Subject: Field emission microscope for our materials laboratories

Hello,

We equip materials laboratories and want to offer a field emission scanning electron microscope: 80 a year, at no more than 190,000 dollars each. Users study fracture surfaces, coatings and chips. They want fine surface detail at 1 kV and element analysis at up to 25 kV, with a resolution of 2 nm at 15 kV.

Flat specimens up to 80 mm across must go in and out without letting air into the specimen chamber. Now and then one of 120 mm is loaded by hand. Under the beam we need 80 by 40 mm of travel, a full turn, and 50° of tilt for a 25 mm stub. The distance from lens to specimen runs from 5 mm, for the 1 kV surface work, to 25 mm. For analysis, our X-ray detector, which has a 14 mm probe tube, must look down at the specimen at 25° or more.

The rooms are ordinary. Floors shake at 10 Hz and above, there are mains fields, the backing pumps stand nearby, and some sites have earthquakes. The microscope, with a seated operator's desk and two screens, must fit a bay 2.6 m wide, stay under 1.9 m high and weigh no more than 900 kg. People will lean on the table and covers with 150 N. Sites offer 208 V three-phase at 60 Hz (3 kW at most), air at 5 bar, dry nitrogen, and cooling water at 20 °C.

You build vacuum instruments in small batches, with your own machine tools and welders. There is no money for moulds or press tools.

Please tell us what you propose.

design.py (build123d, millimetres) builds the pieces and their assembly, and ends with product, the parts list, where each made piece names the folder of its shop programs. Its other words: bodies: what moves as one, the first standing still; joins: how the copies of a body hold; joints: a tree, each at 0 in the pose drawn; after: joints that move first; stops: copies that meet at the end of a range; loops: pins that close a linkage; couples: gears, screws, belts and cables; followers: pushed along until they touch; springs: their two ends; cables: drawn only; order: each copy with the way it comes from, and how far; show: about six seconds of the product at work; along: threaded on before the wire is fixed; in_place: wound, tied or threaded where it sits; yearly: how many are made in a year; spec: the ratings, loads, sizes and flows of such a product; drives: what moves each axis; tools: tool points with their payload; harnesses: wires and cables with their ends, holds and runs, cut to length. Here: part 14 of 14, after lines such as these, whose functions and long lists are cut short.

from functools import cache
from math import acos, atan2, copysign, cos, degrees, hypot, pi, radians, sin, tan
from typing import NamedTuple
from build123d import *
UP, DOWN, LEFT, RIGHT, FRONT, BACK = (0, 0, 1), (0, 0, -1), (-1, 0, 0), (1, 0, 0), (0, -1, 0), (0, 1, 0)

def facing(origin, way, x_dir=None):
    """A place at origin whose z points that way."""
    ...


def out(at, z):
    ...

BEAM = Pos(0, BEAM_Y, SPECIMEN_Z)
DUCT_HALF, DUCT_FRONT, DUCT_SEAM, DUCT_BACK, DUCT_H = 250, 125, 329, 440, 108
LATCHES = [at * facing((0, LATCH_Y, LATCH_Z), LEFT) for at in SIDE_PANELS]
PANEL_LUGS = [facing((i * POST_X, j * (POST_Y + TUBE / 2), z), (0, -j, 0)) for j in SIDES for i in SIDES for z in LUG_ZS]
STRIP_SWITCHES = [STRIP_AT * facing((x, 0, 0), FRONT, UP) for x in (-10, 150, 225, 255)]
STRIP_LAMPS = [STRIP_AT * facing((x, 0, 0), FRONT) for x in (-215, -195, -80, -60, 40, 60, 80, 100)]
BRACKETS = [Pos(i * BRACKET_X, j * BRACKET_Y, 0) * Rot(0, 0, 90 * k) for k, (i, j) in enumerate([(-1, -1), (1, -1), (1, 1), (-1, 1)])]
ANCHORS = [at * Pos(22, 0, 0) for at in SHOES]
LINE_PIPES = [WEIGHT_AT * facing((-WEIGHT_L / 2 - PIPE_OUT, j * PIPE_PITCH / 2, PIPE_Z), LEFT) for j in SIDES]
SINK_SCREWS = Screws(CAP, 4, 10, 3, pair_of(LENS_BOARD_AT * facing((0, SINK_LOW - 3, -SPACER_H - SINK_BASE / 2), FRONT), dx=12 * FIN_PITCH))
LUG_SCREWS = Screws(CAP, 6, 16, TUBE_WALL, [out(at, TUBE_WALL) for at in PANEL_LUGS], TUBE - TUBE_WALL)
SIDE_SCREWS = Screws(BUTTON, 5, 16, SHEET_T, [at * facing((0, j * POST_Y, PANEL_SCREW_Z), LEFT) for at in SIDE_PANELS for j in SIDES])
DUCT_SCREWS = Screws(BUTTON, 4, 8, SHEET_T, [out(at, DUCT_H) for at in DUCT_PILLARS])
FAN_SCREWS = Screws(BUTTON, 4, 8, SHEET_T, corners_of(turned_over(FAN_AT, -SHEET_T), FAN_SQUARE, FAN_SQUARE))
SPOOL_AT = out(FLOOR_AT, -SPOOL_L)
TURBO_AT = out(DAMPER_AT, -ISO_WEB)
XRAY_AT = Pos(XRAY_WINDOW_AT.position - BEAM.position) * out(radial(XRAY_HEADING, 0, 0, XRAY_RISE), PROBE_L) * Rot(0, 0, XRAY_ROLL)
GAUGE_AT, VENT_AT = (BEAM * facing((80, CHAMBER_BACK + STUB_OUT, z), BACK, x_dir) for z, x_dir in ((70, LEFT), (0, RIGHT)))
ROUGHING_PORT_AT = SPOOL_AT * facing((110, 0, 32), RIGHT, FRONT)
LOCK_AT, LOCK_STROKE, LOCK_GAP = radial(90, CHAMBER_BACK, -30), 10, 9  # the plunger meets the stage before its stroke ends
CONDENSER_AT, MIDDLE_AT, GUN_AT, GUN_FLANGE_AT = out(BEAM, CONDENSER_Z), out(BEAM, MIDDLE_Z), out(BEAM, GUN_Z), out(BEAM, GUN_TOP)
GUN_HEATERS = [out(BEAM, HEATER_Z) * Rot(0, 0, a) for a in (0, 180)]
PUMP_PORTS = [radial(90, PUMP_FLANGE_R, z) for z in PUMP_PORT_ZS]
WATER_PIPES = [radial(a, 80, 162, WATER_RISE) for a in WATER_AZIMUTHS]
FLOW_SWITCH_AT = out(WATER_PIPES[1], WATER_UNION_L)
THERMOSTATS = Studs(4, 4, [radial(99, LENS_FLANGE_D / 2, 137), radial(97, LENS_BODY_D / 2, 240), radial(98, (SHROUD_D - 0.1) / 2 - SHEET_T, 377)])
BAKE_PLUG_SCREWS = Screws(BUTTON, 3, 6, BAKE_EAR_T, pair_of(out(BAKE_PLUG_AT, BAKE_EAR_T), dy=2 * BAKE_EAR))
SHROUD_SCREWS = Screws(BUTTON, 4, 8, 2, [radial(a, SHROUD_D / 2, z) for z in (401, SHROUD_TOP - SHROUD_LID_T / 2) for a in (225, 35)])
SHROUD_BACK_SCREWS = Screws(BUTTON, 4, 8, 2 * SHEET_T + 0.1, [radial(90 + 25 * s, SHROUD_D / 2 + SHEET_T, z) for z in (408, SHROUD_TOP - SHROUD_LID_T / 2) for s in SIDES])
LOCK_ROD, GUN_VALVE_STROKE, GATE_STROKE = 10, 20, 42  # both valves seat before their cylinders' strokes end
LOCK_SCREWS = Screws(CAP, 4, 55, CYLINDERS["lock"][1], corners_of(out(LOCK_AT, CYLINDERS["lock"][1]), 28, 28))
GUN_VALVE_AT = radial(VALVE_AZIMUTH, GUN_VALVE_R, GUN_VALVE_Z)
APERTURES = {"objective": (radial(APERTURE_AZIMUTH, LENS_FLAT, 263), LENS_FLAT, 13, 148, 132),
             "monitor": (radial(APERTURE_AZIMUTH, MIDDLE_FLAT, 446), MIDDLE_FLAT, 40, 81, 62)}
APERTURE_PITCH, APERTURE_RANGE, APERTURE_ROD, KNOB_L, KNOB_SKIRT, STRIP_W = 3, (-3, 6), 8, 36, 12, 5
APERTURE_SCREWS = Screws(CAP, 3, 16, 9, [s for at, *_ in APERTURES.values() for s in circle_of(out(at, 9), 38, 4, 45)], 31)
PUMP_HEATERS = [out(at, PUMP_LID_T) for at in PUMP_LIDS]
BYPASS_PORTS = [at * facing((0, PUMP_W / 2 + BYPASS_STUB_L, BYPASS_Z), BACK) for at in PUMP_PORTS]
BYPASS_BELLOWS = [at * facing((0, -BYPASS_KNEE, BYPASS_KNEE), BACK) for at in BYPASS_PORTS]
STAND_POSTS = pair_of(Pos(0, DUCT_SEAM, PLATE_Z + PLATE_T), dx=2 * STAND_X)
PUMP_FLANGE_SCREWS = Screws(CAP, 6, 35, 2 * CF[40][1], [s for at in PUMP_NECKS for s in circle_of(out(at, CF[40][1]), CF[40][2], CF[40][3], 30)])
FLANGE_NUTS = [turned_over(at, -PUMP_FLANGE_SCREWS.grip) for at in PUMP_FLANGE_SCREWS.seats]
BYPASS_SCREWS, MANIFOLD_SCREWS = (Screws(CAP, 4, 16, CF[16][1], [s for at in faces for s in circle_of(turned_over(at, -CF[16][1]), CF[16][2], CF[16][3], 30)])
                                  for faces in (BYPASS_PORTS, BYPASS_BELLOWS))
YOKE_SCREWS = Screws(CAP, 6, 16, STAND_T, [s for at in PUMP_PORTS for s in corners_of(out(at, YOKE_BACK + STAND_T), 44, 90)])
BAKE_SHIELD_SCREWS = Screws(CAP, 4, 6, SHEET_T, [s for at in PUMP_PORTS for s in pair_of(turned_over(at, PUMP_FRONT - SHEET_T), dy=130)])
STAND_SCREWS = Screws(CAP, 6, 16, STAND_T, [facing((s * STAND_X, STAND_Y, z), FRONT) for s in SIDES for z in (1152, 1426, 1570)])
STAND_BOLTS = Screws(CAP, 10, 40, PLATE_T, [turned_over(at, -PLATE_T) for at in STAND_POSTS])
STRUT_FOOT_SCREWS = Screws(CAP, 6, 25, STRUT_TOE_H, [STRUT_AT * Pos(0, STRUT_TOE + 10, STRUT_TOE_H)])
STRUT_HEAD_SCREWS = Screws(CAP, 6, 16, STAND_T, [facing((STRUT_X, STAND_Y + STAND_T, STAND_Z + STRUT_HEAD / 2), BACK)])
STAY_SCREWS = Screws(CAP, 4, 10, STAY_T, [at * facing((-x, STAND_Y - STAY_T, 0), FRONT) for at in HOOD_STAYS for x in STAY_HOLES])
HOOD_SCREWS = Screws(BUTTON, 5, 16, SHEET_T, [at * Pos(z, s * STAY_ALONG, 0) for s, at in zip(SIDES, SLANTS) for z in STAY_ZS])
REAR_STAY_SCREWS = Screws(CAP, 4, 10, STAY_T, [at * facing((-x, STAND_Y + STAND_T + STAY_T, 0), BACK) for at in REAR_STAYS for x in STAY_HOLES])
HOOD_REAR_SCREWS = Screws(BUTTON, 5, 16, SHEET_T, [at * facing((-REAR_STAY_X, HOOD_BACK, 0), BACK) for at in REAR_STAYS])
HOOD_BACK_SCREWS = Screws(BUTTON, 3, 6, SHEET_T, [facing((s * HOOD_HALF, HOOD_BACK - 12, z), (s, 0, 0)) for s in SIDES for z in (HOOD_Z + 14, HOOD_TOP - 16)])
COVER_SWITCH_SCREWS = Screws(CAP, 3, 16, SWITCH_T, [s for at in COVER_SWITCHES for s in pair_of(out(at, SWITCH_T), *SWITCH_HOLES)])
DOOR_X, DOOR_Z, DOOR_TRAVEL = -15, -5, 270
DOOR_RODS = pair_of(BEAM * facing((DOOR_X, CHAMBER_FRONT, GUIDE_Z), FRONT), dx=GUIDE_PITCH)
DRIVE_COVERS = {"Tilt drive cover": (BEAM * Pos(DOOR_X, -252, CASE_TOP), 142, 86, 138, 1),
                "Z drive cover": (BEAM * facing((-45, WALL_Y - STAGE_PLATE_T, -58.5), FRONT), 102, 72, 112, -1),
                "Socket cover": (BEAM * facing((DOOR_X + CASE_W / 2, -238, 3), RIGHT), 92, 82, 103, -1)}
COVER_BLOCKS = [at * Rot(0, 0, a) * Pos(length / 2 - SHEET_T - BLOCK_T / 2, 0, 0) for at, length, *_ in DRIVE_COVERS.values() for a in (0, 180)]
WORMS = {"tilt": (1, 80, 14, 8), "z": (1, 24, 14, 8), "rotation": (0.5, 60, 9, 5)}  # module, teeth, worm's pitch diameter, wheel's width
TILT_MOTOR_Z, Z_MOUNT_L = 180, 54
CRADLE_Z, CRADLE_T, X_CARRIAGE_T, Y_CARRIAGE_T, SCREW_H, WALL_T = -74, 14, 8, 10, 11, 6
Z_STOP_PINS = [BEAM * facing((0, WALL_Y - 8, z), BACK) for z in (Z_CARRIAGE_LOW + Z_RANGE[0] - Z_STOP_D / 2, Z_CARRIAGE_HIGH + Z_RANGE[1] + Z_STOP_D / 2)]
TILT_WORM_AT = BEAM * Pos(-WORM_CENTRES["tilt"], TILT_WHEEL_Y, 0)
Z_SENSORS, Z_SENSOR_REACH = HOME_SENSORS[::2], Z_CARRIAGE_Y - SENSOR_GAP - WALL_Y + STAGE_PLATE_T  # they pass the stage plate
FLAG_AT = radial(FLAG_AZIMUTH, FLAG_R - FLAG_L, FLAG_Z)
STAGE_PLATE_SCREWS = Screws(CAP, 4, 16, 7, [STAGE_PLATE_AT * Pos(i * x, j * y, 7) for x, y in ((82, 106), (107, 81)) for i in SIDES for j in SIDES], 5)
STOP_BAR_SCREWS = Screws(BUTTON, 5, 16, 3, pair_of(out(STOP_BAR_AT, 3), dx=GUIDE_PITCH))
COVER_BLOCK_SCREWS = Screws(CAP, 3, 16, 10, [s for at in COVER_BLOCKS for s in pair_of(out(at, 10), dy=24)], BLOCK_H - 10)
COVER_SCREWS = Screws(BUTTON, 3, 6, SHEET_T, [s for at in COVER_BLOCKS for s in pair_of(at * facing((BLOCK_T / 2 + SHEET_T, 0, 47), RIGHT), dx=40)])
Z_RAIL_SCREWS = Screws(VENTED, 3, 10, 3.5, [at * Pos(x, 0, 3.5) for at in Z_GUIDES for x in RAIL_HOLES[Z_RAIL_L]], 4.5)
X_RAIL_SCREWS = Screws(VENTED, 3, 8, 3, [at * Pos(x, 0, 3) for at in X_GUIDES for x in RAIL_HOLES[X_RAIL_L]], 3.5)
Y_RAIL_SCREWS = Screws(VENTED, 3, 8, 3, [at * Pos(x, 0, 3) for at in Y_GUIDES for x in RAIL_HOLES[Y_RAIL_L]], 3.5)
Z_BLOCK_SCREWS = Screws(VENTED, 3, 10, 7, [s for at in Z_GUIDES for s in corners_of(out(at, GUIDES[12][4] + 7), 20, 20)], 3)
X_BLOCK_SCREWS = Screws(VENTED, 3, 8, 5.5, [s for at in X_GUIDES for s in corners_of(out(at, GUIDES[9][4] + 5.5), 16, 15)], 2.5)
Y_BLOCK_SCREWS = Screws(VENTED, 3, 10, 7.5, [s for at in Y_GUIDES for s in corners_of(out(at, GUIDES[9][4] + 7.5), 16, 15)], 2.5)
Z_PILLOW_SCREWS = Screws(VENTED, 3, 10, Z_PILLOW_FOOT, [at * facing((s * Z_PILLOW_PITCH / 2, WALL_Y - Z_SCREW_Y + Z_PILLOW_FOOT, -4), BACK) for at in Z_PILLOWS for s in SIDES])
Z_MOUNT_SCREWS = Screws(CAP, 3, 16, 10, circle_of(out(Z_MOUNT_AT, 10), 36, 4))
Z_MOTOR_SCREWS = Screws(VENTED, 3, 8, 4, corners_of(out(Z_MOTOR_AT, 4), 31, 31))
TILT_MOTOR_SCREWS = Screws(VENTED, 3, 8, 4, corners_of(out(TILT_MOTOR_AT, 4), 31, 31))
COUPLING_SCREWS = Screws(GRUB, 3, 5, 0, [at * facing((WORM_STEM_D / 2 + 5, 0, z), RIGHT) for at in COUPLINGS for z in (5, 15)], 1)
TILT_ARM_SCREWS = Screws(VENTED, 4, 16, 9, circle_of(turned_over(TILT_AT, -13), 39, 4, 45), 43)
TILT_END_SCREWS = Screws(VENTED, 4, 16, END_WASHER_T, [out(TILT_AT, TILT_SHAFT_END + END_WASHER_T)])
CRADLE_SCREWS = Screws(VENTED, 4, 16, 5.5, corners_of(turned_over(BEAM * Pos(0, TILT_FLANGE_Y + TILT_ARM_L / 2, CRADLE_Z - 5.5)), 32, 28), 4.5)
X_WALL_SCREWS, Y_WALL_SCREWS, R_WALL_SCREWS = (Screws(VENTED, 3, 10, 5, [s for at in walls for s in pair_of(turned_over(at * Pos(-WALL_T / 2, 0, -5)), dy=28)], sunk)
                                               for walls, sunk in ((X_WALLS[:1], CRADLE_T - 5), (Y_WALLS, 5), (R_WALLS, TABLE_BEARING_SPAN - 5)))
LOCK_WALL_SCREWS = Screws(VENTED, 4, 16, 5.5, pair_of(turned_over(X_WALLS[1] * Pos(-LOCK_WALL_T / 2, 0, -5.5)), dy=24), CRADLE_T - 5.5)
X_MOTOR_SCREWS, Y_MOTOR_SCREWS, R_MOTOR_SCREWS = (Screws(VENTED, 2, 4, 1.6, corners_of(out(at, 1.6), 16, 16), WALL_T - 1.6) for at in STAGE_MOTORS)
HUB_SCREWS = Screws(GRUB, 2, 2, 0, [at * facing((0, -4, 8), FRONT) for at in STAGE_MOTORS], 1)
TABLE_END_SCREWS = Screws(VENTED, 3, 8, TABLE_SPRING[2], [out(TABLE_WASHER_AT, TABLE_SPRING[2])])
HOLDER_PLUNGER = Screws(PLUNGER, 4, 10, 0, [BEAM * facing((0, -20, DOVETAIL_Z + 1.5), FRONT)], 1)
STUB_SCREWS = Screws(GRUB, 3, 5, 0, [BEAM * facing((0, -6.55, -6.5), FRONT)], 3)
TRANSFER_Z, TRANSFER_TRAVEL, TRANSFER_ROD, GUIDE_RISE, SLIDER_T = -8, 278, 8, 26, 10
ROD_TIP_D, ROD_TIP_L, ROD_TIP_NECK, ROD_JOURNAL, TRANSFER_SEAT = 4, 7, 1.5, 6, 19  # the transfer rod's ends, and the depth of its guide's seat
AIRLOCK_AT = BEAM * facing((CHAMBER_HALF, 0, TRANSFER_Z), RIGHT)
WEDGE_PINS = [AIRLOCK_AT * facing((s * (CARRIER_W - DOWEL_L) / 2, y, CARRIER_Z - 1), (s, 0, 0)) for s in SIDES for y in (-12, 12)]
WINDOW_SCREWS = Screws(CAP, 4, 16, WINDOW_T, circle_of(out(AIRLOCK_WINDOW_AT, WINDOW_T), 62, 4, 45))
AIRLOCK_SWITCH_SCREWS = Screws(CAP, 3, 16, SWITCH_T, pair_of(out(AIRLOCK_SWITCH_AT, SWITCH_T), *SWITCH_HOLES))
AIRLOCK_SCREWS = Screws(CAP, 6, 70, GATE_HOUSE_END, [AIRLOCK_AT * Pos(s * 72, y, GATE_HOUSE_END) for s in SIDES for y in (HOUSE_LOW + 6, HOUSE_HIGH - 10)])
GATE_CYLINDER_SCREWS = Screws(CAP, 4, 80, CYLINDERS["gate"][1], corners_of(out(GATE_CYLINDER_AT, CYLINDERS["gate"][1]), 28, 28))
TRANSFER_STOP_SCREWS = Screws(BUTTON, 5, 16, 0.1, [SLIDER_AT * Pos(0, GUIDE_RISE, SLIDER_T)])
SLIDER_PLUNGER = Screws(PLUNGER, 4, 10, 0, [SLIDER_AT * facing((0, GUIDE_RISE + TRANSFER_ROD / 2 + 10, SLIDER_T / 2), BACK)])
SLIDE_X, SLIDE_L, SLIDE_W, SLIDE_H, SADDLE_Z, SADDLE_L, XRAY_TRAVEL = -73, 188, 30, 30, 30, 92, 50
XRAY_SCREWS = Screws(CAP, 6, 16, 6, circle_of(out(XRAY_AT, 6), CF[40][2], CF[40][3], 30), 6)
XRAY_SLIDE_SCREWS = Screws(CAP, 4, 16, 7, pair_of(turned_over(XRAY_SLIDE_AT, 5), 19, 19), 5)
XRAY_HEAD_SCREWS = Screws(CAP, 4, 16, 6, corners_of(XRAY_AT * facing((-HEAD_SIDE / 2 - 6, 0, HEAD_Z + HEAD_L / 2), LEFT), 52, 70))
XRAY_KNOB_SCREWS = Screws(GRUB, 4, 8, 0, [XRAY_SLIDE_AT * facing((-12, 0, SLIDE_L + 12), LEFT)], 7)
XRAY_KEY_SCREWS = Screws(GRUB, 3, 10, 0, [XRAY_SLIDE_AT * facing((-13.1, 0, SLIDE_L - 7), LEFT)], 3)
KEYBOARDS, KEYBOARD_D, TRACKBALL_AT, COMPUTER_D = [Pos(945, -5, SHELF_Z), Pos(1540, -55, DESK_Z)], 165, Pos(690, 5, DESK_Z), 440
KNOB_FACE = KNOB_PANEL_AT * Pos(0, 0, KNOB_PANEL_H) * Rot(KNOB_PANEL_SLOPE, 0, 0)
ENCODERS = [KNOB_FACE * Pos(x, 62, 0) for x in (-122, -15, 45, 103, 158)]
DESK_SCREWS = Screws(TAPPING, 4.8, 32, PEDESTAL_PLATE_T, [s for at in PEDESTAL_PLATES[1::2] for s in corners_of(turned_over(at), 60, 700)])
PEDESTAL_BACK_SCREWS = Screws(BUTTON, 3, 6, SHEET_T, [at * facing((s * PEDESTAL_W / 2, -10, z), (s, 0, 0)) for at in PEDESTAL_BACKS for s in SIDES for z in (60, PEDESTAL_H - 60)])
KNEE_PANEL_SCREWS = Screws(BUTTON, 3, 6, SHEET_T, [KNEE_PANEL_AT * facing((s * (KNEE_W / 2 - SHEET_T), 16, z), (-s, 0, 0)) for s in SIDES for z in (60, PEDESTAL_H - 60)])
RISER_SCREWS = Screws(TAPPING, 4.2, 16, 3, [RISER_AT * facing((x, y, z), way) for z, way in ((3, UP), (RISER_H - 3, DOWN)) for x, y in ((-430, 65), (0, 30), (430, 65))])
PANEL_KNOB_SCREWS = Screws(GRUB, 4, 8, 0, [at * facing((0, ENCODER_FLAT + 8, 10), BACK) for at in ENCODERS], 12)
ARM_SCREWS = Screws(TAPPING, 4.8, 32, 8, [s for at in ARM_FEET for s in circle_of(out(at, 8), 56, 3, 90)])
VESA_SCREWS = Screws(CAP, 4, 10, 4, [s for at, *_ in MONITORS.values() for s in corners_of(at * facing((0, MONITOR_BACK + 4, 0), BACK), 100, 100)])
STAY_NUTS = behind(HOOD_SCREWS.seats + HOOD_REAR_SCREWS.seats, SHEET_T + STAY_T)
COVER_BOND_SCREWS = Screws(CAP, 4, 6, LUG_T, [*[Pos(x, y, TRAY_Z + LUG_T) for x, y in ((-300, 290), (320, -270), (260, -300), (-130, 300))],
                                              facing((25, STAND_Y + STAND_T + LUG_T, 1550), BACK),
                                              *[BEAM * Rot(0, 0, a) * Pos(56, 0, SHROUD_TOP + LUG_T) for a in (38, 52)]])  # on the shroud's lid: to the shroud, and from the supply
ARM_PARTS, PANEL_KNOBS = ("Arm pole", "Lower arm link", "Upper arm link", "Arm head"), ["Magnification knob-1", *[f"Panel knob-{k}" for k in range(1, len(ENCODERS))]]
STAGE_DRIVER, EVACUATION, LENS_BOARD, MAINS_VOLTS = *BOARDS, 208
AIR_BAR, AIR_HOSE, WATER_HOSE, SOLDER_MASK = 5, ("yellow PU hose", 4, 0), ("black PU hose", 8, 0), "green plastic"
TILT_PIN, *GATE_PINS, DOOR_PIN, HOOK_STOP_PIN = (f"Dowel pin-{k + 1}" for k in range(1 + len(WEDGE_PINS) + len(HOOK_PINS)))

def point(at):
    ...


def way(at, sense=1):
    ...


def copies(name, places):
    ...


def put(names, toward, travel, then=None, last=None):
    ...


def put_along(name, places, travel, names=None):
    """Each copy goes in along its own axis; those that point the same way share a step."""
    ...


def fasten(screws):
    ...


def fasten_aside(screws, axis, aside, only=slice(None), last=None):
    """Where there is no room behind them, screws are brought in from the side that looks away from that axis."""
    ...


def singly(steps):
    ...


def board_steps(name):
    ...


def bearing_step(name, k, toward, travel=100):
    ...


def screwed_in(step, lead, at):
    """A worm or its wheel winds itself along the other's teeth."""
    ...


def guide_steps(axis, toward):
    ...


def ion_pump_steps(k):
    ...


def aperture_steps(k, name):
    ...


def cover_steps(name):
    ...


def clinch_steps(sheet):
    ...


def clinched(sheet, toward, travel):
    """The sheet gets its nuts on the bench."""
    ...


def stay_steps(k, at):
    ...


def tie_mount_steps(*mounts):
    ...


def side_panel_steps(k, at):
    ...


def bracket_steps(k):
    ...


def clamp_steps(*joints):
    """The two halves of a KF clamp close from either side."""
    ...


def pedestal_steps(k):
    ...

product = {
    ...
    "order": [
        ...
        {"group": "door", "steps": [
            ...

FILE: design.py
            {"group": "stage", "steps": [
                put(["Stage plate-1"], UP, 50),
                put(copies("Z stop pin", Z_STOP_PINS), BACK, 40),
                put(["Rod seal-6", "Rod seal-7"], FRONT, 30), put(copies("Wall sensor", Z_SENSORS), FRONT, 40),
                *guide_steps("Z", BACK),
                *fasten(Z_RAIL_SCREWS),
                {"group": "z drive", "steps": [
                    put(["Z motor mount-1"], UP, 50),
                    put(["Worm seal-1"], BACK, 30),
                    bearing_step("Small bearing", 1, BACK), bearing_step("Small bearing", 2, FRONT),
                    put(["Z worm-1"], BACK, 60),
                    put(["Slip clutch-1"], FRONT, 50),
                    put(["Port seal-3"], BACK, 70),
                ]},
                put(["@z drive"], FRONT, 80),
                *singly(fasten(Z_MOUNT_SCREWS)),
                put(["Stage motor-1", "Stage motor shaft-1"], FRONT, 40),
                *singly(fasten(Z_MOTOR_SCREWS)),
                put(COUPLING_SCREWS.copies[:2], RIGHT, 30),
                {"group": "z carriage", "steps": [
                    put(["Z carriage-1"], UP, 50),
                    put(["Z nut-1"], DOWN, 70),
                    put(["Home sensor-1"], BACK, 70), put(["Home sensor nut-1"], BACK, 70),
                    bearing_step("Tilt bearing", 1, BACK), bearing_step("Tilt bearing", 2, FRONT),
                    bearing_step("Small bearing", 3, UP),
                    {"group": "tilt shaft", "steps": [
                        put(["Tilt shaft-1"], UP, 50),
                        put(["Tilt wheel-1"], FRONT, 70),
                        put([TILT_PIN], FRONT, 70),
                        put(["Tilt arm-1"], BACK, 30),
                        *fasten(TILT_ARM_SCREWS),
                        *tie_mount_steps(1),
                    ]},
                    put(["@tilt shaft"], BACK, 80),
                    put(["End washer-2"], FRONT, 20),
                    *fasten(TILT_END_SCREWS),
                    {"group": "z screw", "steps": [
                        put(["Z lead screw-1"], UP, 50),
                        put(["Z wheel-1"], UP, 160),
                    ]},
                    put(["@z screw"], DOWN, 130),
                    bearing_step("Z bearing", 1, DOWN), bearing_step("Z bearing", 2, UP),
                    put(["Z pillow block-1"], DOWN, 30), put(["Z pillow block-2"], UP, 30),
                ]},
                put(["@z carriage"], LEFT, 4, then=(0, 120, 0)),
                *fasten(Z_BLOCK_SCREWS),
                *fasten(Z_PILLOW_SCREWS),
            ]},
            put(["@stage"], FRONT, 150),
            *fasten(STAGE_PLATE_SCREWS),
            {"group": "tilt worm", "steps": [put(["Tilt worm-1"], UP, 50), bearing_step("Small bearing", 4, UP, TILT_MOTOR_Z)]},
            screwed_in(put(["@tilt worm"], UP, 9 * pi, then=(0, 0, 150)), pi * WORMS["tilt"][0], TILT_WORM_AT),
            {"group": "tilt column", "steps": [
                put(["Tilt column-1"], UP, 50),
                put(["Tilt worm seal-1"], UP, 60),
            ]},
            put(["@tilt column"], UP, 160),
            put(["Slip clutch-2"], UP, 50),
            put(["Stage motor-2", "Stage motor shaft-2"], UP, 40),
            *singly(fasten(TILT_MOTOR_SCREWS)),
            put(COUPLING_SCREWS.copies[2:], RIGHT, 30),
            {"group": "cradle", "steps": [
                put(["Tilt cradle-1"], UP, 50),
                *guide_steps("X", UP),
                *fasten(X_RAIL_SCREWS),
                put(["Motor wall-1"], UP, 30),
                put(["Lock wall-1"], UP, 30),
                *fasten(X_WALL_SCREWS), *fasten(LOCK_WALL_SCREWS),
                put(["Home sensor-2"], FRONT, 150), put(["Home sensor nut-2"], FRONT, 150),
                {"group": "x carriage", "steps": [
                    put(["X carriage-1"], UP, 50),
                    put(["Slide nut-1"], FRONT, 70),
                    put(["Nut spring-1"], FRONT, 70),
                    put(["Floating nut-1"], FRONT, 70),
                    put(["Motor wall-2", "End wall-1"], UP, 30),
                    *fasten(Y_WALL_SCREWS),
                    put(["Home sensor-3"], LEFT, 30), put(["Home sensor nut-3"], LEFT, 30),
                ]},
                put(["@x carriage"], UP, 80),
                *fasten(X_BLOCK_SCREWS),
                {"group": "x drive", "steps": [
                    put(["Vacuum motor-1", "Vacuum motor shaft-1"], UP, 50),
                    put(["X lead screw-1"], BACK, 20),
                    put([HUB_SCREWS.copies[0]], UP, 20),
                ]},
                put(["@x drive"], FRONT, 340),
                *fasten(X_MOTOR_SCREWS),
                put(["Motor can-1"], UP, 40),
                bearing_step("End bearing", 1, BACK),
                {"group": "y carriage", "steps": [
                    put(["Y carriage-1"], UP, 50),
                    put(["Slide nut-2"], LEFT, 60),
                    put(["Nut spring-2"], LEFT, 60),
                    put(["Floating nut-2"], LEFT, 60),
                    bearing_step("Small bearing", 5, DOWN), bearing_step("Small bearing", 6, UP),
                    put(["Motor wall-3", "End wall-2"], UP, 30),
                    *fasten(R_WALL_SCREWS),
                    put(["Table contact-1"], UP, 30),
                    *guide_steps("Y", DOWN),
                    *fasten(Y_BLOCK_SCREWS),
                    {"group": "rotation drive", "steps": [
                        put(["Vacuum motor-3", "Vacuum motor shaft-3"], UP, 50),
                        put(["Rotation worm-1"], RIGHT, 20),
                        put([HUB_SCREWS.copies[2]], UP, 20),
                    ]},
                    put(["@rotation drive"], LEFT, 100),
                    *fasten(R_MOTOR_SCREWS),
                    bearing_step("End bearing", 3, RIGHT),
                    {"group": "rotary table", "steps": [
                        put(["Rotary table-1"], UP, 50),
                        put(["Rotation wheel-1"], DOWN, 40),
                        put(["Table flag-1"], way(FLAG_AT), 20),
                    ]},
                    screwed_in(put(["@rotary table"], UP, 40), pi * WORMS["rotation"][1] * WORMS["rotation"][2], BEAM),
                    put(["Table spring washer-1"], DOWN, 20),
                    put([TABLE_END_SCREWS.copies[0]], DOWN, 20),
                    put(["Home sensor-4"], LEFT, 60),
                    put(["Home sensor nut-4"], LEFT, 50),
                    put(["Motor can-3"], UP, 30),
                ]},
                put(["@y carriage"], UP, 60),
                *fasten(Y_RAIL_SCREWS),
                {"group": "y drive", "steps": [
                    put(["Vacuum motor-2", "Vacuum motor shaft-2"], UP, 50),
                    put(["Y lead screw-1"], RIGHT, 20),
                    put([HUB_SCREWS.copies[1]], UP, 20),
                ]},
                put(["@y drive"], LEFT, 140),
                *fasten(Y_MOTOR_SCREWS),
                put(["Motor can-2"], UP, 30),
                bearing_step("End bearing", 2, RIGHT),
                put(["Specimen holder-1"], RIGHT, 90),
                put([HOLDER_PLUNGER.copies[0]], FRONT, 220),
                put(["Specimen stub-1"], UP, 30),
                *fasten(STUB_SCREWS),
            ]},
            put(["@cradle"], BACK, 120),
            *fasten_aside(CRADLE_SCREWS, BEAM * facing((0, 0, CRADLE_Z - CRADLE_SCREWS.grip), BACK), 30, last=(0, 400, 0)),
            *tie_mount_steps(2, 3),
            put(["Stage socket-1"], RIGHT, 70),
            put(["Current socket-1"], LEFT, 40),
            *put_along("Cover block", COVER_BLOCKS, 140),
            *fasten(COVER_BLOCK_SCREWS),
        ]},
        put(copies("Door rod", DOOR_RODS), FRONT, 300),
        put(["@door"], FRONT, 560),
        put(["Stop bar-1"], FRONT, 30),
        *fasten(STOP_BAR_SCREWS),
        *[step for name in DRIVE_COVERS for step in cover_steps(name)],
        *fasten(COVER_SCREWS),
        # Airlock
        {"group": "airlock", "steps": [
            put(["Airlock body-1"], UP, 50),
            put(["Chamber port seal-4"], UP, 80),
            put(["Airlock window-1"], UP, 80),
            *fasten(WINDOW_SCREWS),
            {"group": "gate", "steps": [
                put(["Airlock gate-1"], UP, 50),
                put(["Gate carrier-1"], RIGHT, 30),
                *put_along(None, WEDGE_PINS, 20, GATE_PINS),
            ]},
            put(["@gate"], LEFT, 40),
            put(["Slot seal-2"], LEFT, 20),
            put(["Gate house seal-1"], LEFT, 20),
            put(["Gate seat-1"], LEFT, 30),
            put(["Slot seal-1"], LEFT, 20), put(["Airlock door seal-1"], RIGHT, 30), put(["Rod seal-1"], UP, 20),
            put(["Gate cylinder-1", "Gate cylinder rod-1"], UP, 100),
            *fasten(GATE_CYLINDER_SCREWS),
            put(["Air fitting-3", "Air fitting-4"], BACK, 20),
            put(["Airlock union-1"], BACK, 30),
            put(["Rod seal-8"], DOWN, 40),
            put(["Airlock gauge-1", "Rod eye-1", "Door switch-2"], DOWN, 40),
            *fasten(AIRLOCK_SWITCH_SCREWS),
        ]},
        put(["@airlock"], RIGHT, 300),
        *singly(fasten(AIRLOCK_SCREWS)),
        {"group": "airlock door", "steps": [
            put(["Airlock door-1"], UP, 50),
            put(["Rod seal-2"], LEFT, 30),
            put([DOOR_PIN], UP, 20),
            put(["Transfer guide-1"], RIGHT, 40),
            put(["Transfer rod-1"], RIGHT, 380),
            put(["Transfer slider-1"], RIGHT, 30),
            *fasten(SLIDER_PLUNGER),
            put(["Transfer knob-1"], RIGHT, 20),
            *fasten(TRANSFER_STOP_SCREWS),
        ]},
        put(["@airlock door"], RIGHT, 200),
        put(["Airlock hinge pin-1"], UP, 900),
        put([HOOK_STOP_PIN], UP, 900),
        put(["Airlock hook-1"], UP, 900),
        put(["Hook pivot-1"], UP, 900),
        # X-ray detector
        put(["Neck gasket-5"], way(XRAY_AT), 20),

        {"group": "x-ray slide", "steps": [
            put(["X ray slide-1"], UP, 50),
            put(["X ray saddle-1"], way(XRAY_AT * Rot(0, 90, 0)), 60),
            put(["X ray plate-1"], way(XRAY_AT, -1), 40),
            put(["Sleeve seal-1"], way(XRAY_AT, -1), 30),
            *fasten(XRAY_SLIDE_SCREWS),
            put(["X ray lead screw-1"], way(XRAY_AT), 200),
            *fasten(XRAY_KEY_SCREWS),
            put(["X ray knob-1"], way(XRAY_AT), 40),
            put(["X ray knob cap-1"], way(XRAY_AT), 20),
            *fasten(XRAY_KNOB_SCREWS),
        ]},
        put(["@x-ray slide"], way(XRAY_AT), 300),
        *fasten(XRAY_SCREWS),
        put(["X ray detector-1", "X ray detector cap-1"], way(XRAY_AT), 450),
        *singly(fasten(XRAY_HEAD_SCREWS)),
        # Stage lock
        put(["Small seal-5"], BACK, 20),
        put(["Lock cylinder-1", "Lock cylinder rod-1"], BACK, 450),
        *fasten(LOCK_SCREWS),
        put(["Air fitting-5", "Air fitting-6"], UP, 20),
        put(["Front duct cover-1"], UP, DUCT_H, then=(0, -13.8, 0), last=(600, 0, 0)),
        put(["Vacuum gauge-1"], BACK, 30),
        put(["Vent valve-1"], BACK, 30),
        *clamp_steps(2, 1),
        # Ion pumps
        put(copies("Neck gasket", PUMP_PORTS), BACK, 20),
        {"group": "ion pumps", "steps": [
            put(["Stand plate-1"], UP, 50), put(COVER_BOND_SCREWS.copies[4:5], BACK, 20),
            put(copies("Stand post", STAND_POSTS), BACK, 50),
            *fasten(STAND_SCREWS),
            put(["Cover switch-3"], BACK, 50),
            put(COVER_SWITCH_SCREWS.copies[4:], BACK, 50),
            *tie_mount_steps(28, 29),
            *[step for k in range(1, len(PUMP_PORTS) + 1) for step in ion_pump_steps(k)],
            *fasten(YOKE_SCREWS),
            put([f"Bypass gasket-{k}" for k in (4, 5, 6)], BACK, 20),
            {"group": "manifold", "steps": [
                put(["Bypass manifold-1"], UP, 50),
                put(copies("Bypass bellows", BYPASS_BELLOWS), FRONT, 20),
                put(["Manifold cap-1"], UP, 20),
                put(["Port stub-7"], DOWN, 20),
            ]},
            put(["@manifold"], BACK, 120),
            *[step for k, at in enumerate(BYPASS_BELLOWS) for step in fasten_aside(MANIFOLD_SCREWS, at, 12, slice(6 * k, 6 * k + 6))],
            *[step for k, at in enumerate(STAY_NUTS, 1) for step in stay_steps(k, at)],
            *fasten(STAY_SCREWS),
            *fasten(REAR_STAY_SCREWS),
            put(["Bake shield-1"], FRONT, 150),
            *fasten(BAKE_SHIELD_SCREWS),
            put(["KF ring-9"], DOWN, 20),
            put(["Bypass line-1"], DOWN, 30),
            *clamp_steps(9),
            put(["Stand strut-1"], FRONT, 60, then=(150, 0, 0)),
            *fasten(STRUT_HEAD_SCREWS),
        ]},
        put(["KF ring-8"], BACK, 20),
        put(["@ion pumps"], BACK, 12, then=(0, 0, 70), last=(0, 600, 0)),
        *fasten(STAND_BOLTS),
        put(STRUT_FOOT_SCREWS.copies, UP, 26, then=(300, -100, 0)),
        *[put([PUMP_FLANGE_SCREWS.copies[k - 1]], FRONT, 36, then=(copysign(12, at.position.X), 0, 0)) for k, at in sorted(enumerate(PUMP_FLANGE_SCREWS.seats, 1), key=lambda seat: seat[1].position.Z)],
        *singly(put_along("Nut M6", FLANGE_NUTS, 15)),
        put(["KF clamp jaw-8"], LEFT, 65, then=(0, 600, 0)),
        clamp_steps(8)[1],
        put(["Flow switch-1"], way(FLOW_SWITCH_AT), 10, then=(-200, 60, 0)),
        *clinched("Rear duct cover-1", BACK, 150),
        *fasten(DUCT_SCREWS),
        # Shroud and apertures
        *clinched("Gun shroud-1", UP, 450),
        put(["Shroud lid-1"], UP, 80),
        *fasten(SHROUD_SCREWS),
        put(["Shroud back-1"], BACK, 20, then=(300, 0, 0)),
        *fasten(SHROUD_BACK_SCREWS),
        put(["Lens thermostat-3"], way(THERMOSTATS.seats[2]), 20),
        put(COVER_BOND_SCREWS.copies[5:], UP, 20),
        put(["Heater socket-1"], UP, 80),
        *fasten(BAKE_PLUG_SCREWS),
        *[step for k, name in enumerate(APERTURES, 1) for step in aperture_steps(k, name)],
        *singly(fasten(APERTURE_SCREWS)),
        put(["Monitor amplifier-1"], UP, 30),
        # Hood
        {"group": "hood", "steps": [
            put(["Hood-1"], UP, 50),
            *clinched("Hood lid-1", UP, 50),
            put(["Cable bridge-1"], UP, 50),
        ]},
        put(["@hood"], UP, 650),
        *fasten(HOOD_SCREWS),
        *clinched("Hood back-1", BACK, 60),
        *fasten(HOOD_BACK_SCREWS),
        *fasten(HOOD_REAR_SCREWS),
        *tie_mount_steps(5, 6),
        # Cabinet panels, pump lines and floor brackets
        {"group": "front panel", "steps": [
            put(["Front panel-1"], UP, 50), *clinch_steps("Front panel-1"),
            put(copies("Panel lug", PANEL_LUGS)[:4], BACK, 40),
            put(["Switch strip-1"], BACK, 100),
            put(["Stop button-1"], FRONT, 70),
            put(["Stop button nut-1"], BACK, 60),
            put(["Vacuum meter-1"], FRONT, 60),
            put(copies("Strip switch", STRIP_SWITCHES), FRONT, 40),
            put(copies("Strip lamp", STRIP_LAMPS), FRONT, 40),
        ]},
        put(["@front panel"], FRONT, 250),
        {"group": "rear panel", "steps": [
            put(["Rear panel-1"], UP, 50), *clinch_steps("Rear panel-1"),
            put(copies("Panel lug", PANEL_LUGS)[4:], FRONT, 40), put(["Grommet-2", "Grommet-3"], BACK, 30),
            put(["Mains gland-1"], BACK, 30), put(["Lock nut M20-3"], FRONT, 30),
            put(["Cabinet fan-1"], FRONT, 80),
            *fasten(FAN_SCREWS),
        ]},
        put(["@rear panel"], BACK, 150),
        *singly(fasten(LUG_SCREWS)),
        *[step for k, at in enumerate(LATCHES, 1) for step in side_panel_steps(k, at)],
        *fasten(SIDE_SCREWS),
        *tie_mount_steps(7, 8, 9, 17),
        *[step for k in range(len(BRACKETS)) for step in bracket_steps(k)],
        put(copies("Floor anchor", ANCHORS), UP, 60),
        put(["Line weight-1"], BACK, 100),
        *[step for k in (1, 2) for step in ({"group": f"line pipe {k}", "steps": [put([f"Line pipe-{k}"], UP, 50), put([f"Port stub-{k + 3}"], LEFT, 20)]},
                                            put([f"@line pipe {k}"], LEFT, 400))],
        put(["KF ring-6", "KF ring-7"], LEFT, 20),
        put(["Port stub-8"], LEFT, 20),
        put(["Backing line-1"], LEFT, 20),
        *clamp_steps(6, 7),
        put(["Backing hose-1"], LEFT, 60),
        {"put": ["Foreline hose-1", "Roughing hose-1"], "in_place": "threaded"},
        # Display desk
        {"group": "desk", "steps": [
            put(["Desk top-1"], UP, 50),
            *pedestal_steps(1), *pedestal_steps(2),
            *fasten(DESK_SCREWS),
            put(["Knee panel-1"], BACK, 400),
            *fasten(KNEE_PANEL_SCREWS),
            put(["Computer-1"], BACK, 650),
            {"group": "lens supply", "steps": [put(["Heat sink-1"], UP, 50), put(["Thermal pad-1"], RIGHT, 30), *board_steps(LENS_BOARD)]},
            put(["@lens supply"], BACK, 400),
            *fasten(SINK_SCREWS),
            *clinched("Pedestal back-1", BACK, 50), *clinched("Pedestal back-2", BACK, 50),
            *fasten(PEDESTAL_BACK_SCREWS),
            put(["Shelf riser-1"], UP, 30),
            put(["Shelf-1"], UP, 30),
            *fasten(RISER_SCREWS),
            *[put([f"{part}-{k}" for part in ARM_PARTS], UP, 500) for k in (1, 2)],
            *fasten(ARM_SCREWS),
            put(["Image monitor-1", "Image screen-1"], FRONT, 500),
            put(["Analysis monitor-1"], FRONT, 550),
            *fasten(VESA_SCREWS),
            {"group": "knob panel", "steps": [
                put(["Knob panel-1"], UP, 50),
                put(["Knob fascia-1"], way(KNOB_FACE), 40),
                {"group": "knob board", "steps": [put(["Knob board-1"], UP, 50), put(copies("Encoder", ENCODERS) + copies("Encoder shaft", ENCODERS), way(KNOB_FACE), 20)]},
                put(["@knob board"], way(KNOB_FACE, -1), 60),
                put(copies("Encoder nut", ENCODERS), way(KNOB_FACE), 30),
                put(["Magnification knob-1"], way(KNOB_FACE), 40),
                put(copies("Panel knob", ENCODERS[1:]), way(KNOB_FACE), 40),
                *fasten(PANEL_KNOB_SCREWS),
            ]},
            put(["@knob panel"], FRONT, 600),
            put(copies("Keyboard", KEYBOARDS), FRONT, 650),
            put(["Trackball-1"], FRONT, 650),
            put(["Mouse-1"], FRONT, 400),
        ]},
        put(["@desk"], RIGHT, 300),
    ],
    "show": [
        {"move": {"gun valve": -GUN_VALVE_STROKE, "gate": GATE_STROKE, "x-ray detector": XRAY_TRAVEL}, "seconds": 0.6},
        {"move": {"transfer rod": TRANSFER_TRAVEL - ROD_TIP_L}, "seconds": 0.6},
        {"move": {"transfer rod": 0}, "seconds": 0.5},
        {"move": {"gate": 0, "door": DOOR_TRAVEL}, "seconds": 1},
        {"move": {"x": 45, "y": -22, "rotation": 180, "z": -15}, "seconds": 1},
        {"move": {"tilt": 55, "x": -30, "y": 20}, "seconds": 1.2},
        {"move": {"tilt": 0, "x": 0, "y": 0, "rotation": 0, "z": 0}, "seconds": 1},
        {"move": {"door": 0}, "seconds": 0.9},
        {"move": {"gun valve": 0, "x-ray detector": 0, "objective aperture": APERTURE_PITCH, "trim knob": 90, "stage lock": -LOCK_GAP,
                  "magnification knob": 180, "focus knob": -120}, "seconds": 0.6},
    ],
    "spec": {
        "grams": 725000,
        "volts": MAINS_VOLTS, "watts": 2500, "mbar": 1e-9, "bake_c": 200, "bar": AIR_BAR,
        "hot": {"Anode heater-1": 400, **dict.fromkeys(copies("Gun heater", GUN_HEATERS) + copies("Pump heater", PUMP_HEATERS), 220)},
        "flows": [{"of": "air", "bar": 0, "in": point(out(AIRLOCK_AT, 92)), "out": point(out(TURBO_AT, -10)), "open": {"gate": GATE_STROKE}, "shut": {"gate": 0}, "bore": 25},
                  {"of": "water", "bar": 1, "in": point(out(WATER_PIPES[0], 95)), "out": point(out(WATER_PIPES[1], 95)), "bore": 3}],
        "vacuum": ["Chamber-1", "Chamber floor-1", "Stage case-1", "Stage plate-1", "Airlock body-1", "Detector block-1", "Valve block-1",
                   "Middle chamber-1", "Gun chamber-1", *copies("Pump body", PUMP_PORTS)],
        "mates": [["Gun chamber-1", "CF100 flange", point(GUN_FLANGE_AT), list(UP)], ["Bypass stub-1", "CF16 flange", point(BYPASS_PORTS[0]), way(BYPASS_PORTS[0])],
                  ["Gun neck-1", "CF40 flange", point(PUMP_PORTS[2]), list(BACK)],
                  ["Port neck-1", "CF40 flange", point(PUMP_PORTS[0]), list(BACK)], ["Valve neck-1", "CF40 flange", point(GUN_VALVE_AT), way(GUN_VALVE_AT)],
                  ["Valve neck-2", "CF40 flange", point(XRAY_AT), way(XRAY_AT)],
                  ["Pump spool-1", "ISO-F100 flange", point(SPOOL_AT), list(DOWN)], ["Port stub-4", "KF25 flange", point(LINE_PIPES[0]), list(LEFT)],
                  ["Port stub-1", "KF25 flange", point(GAUGE_AT), list(BACK)], ["Roughing stub-1", "KF25 flange", point(ROUGHING_PORT_AT), list(RIGHT)]],
    },
}
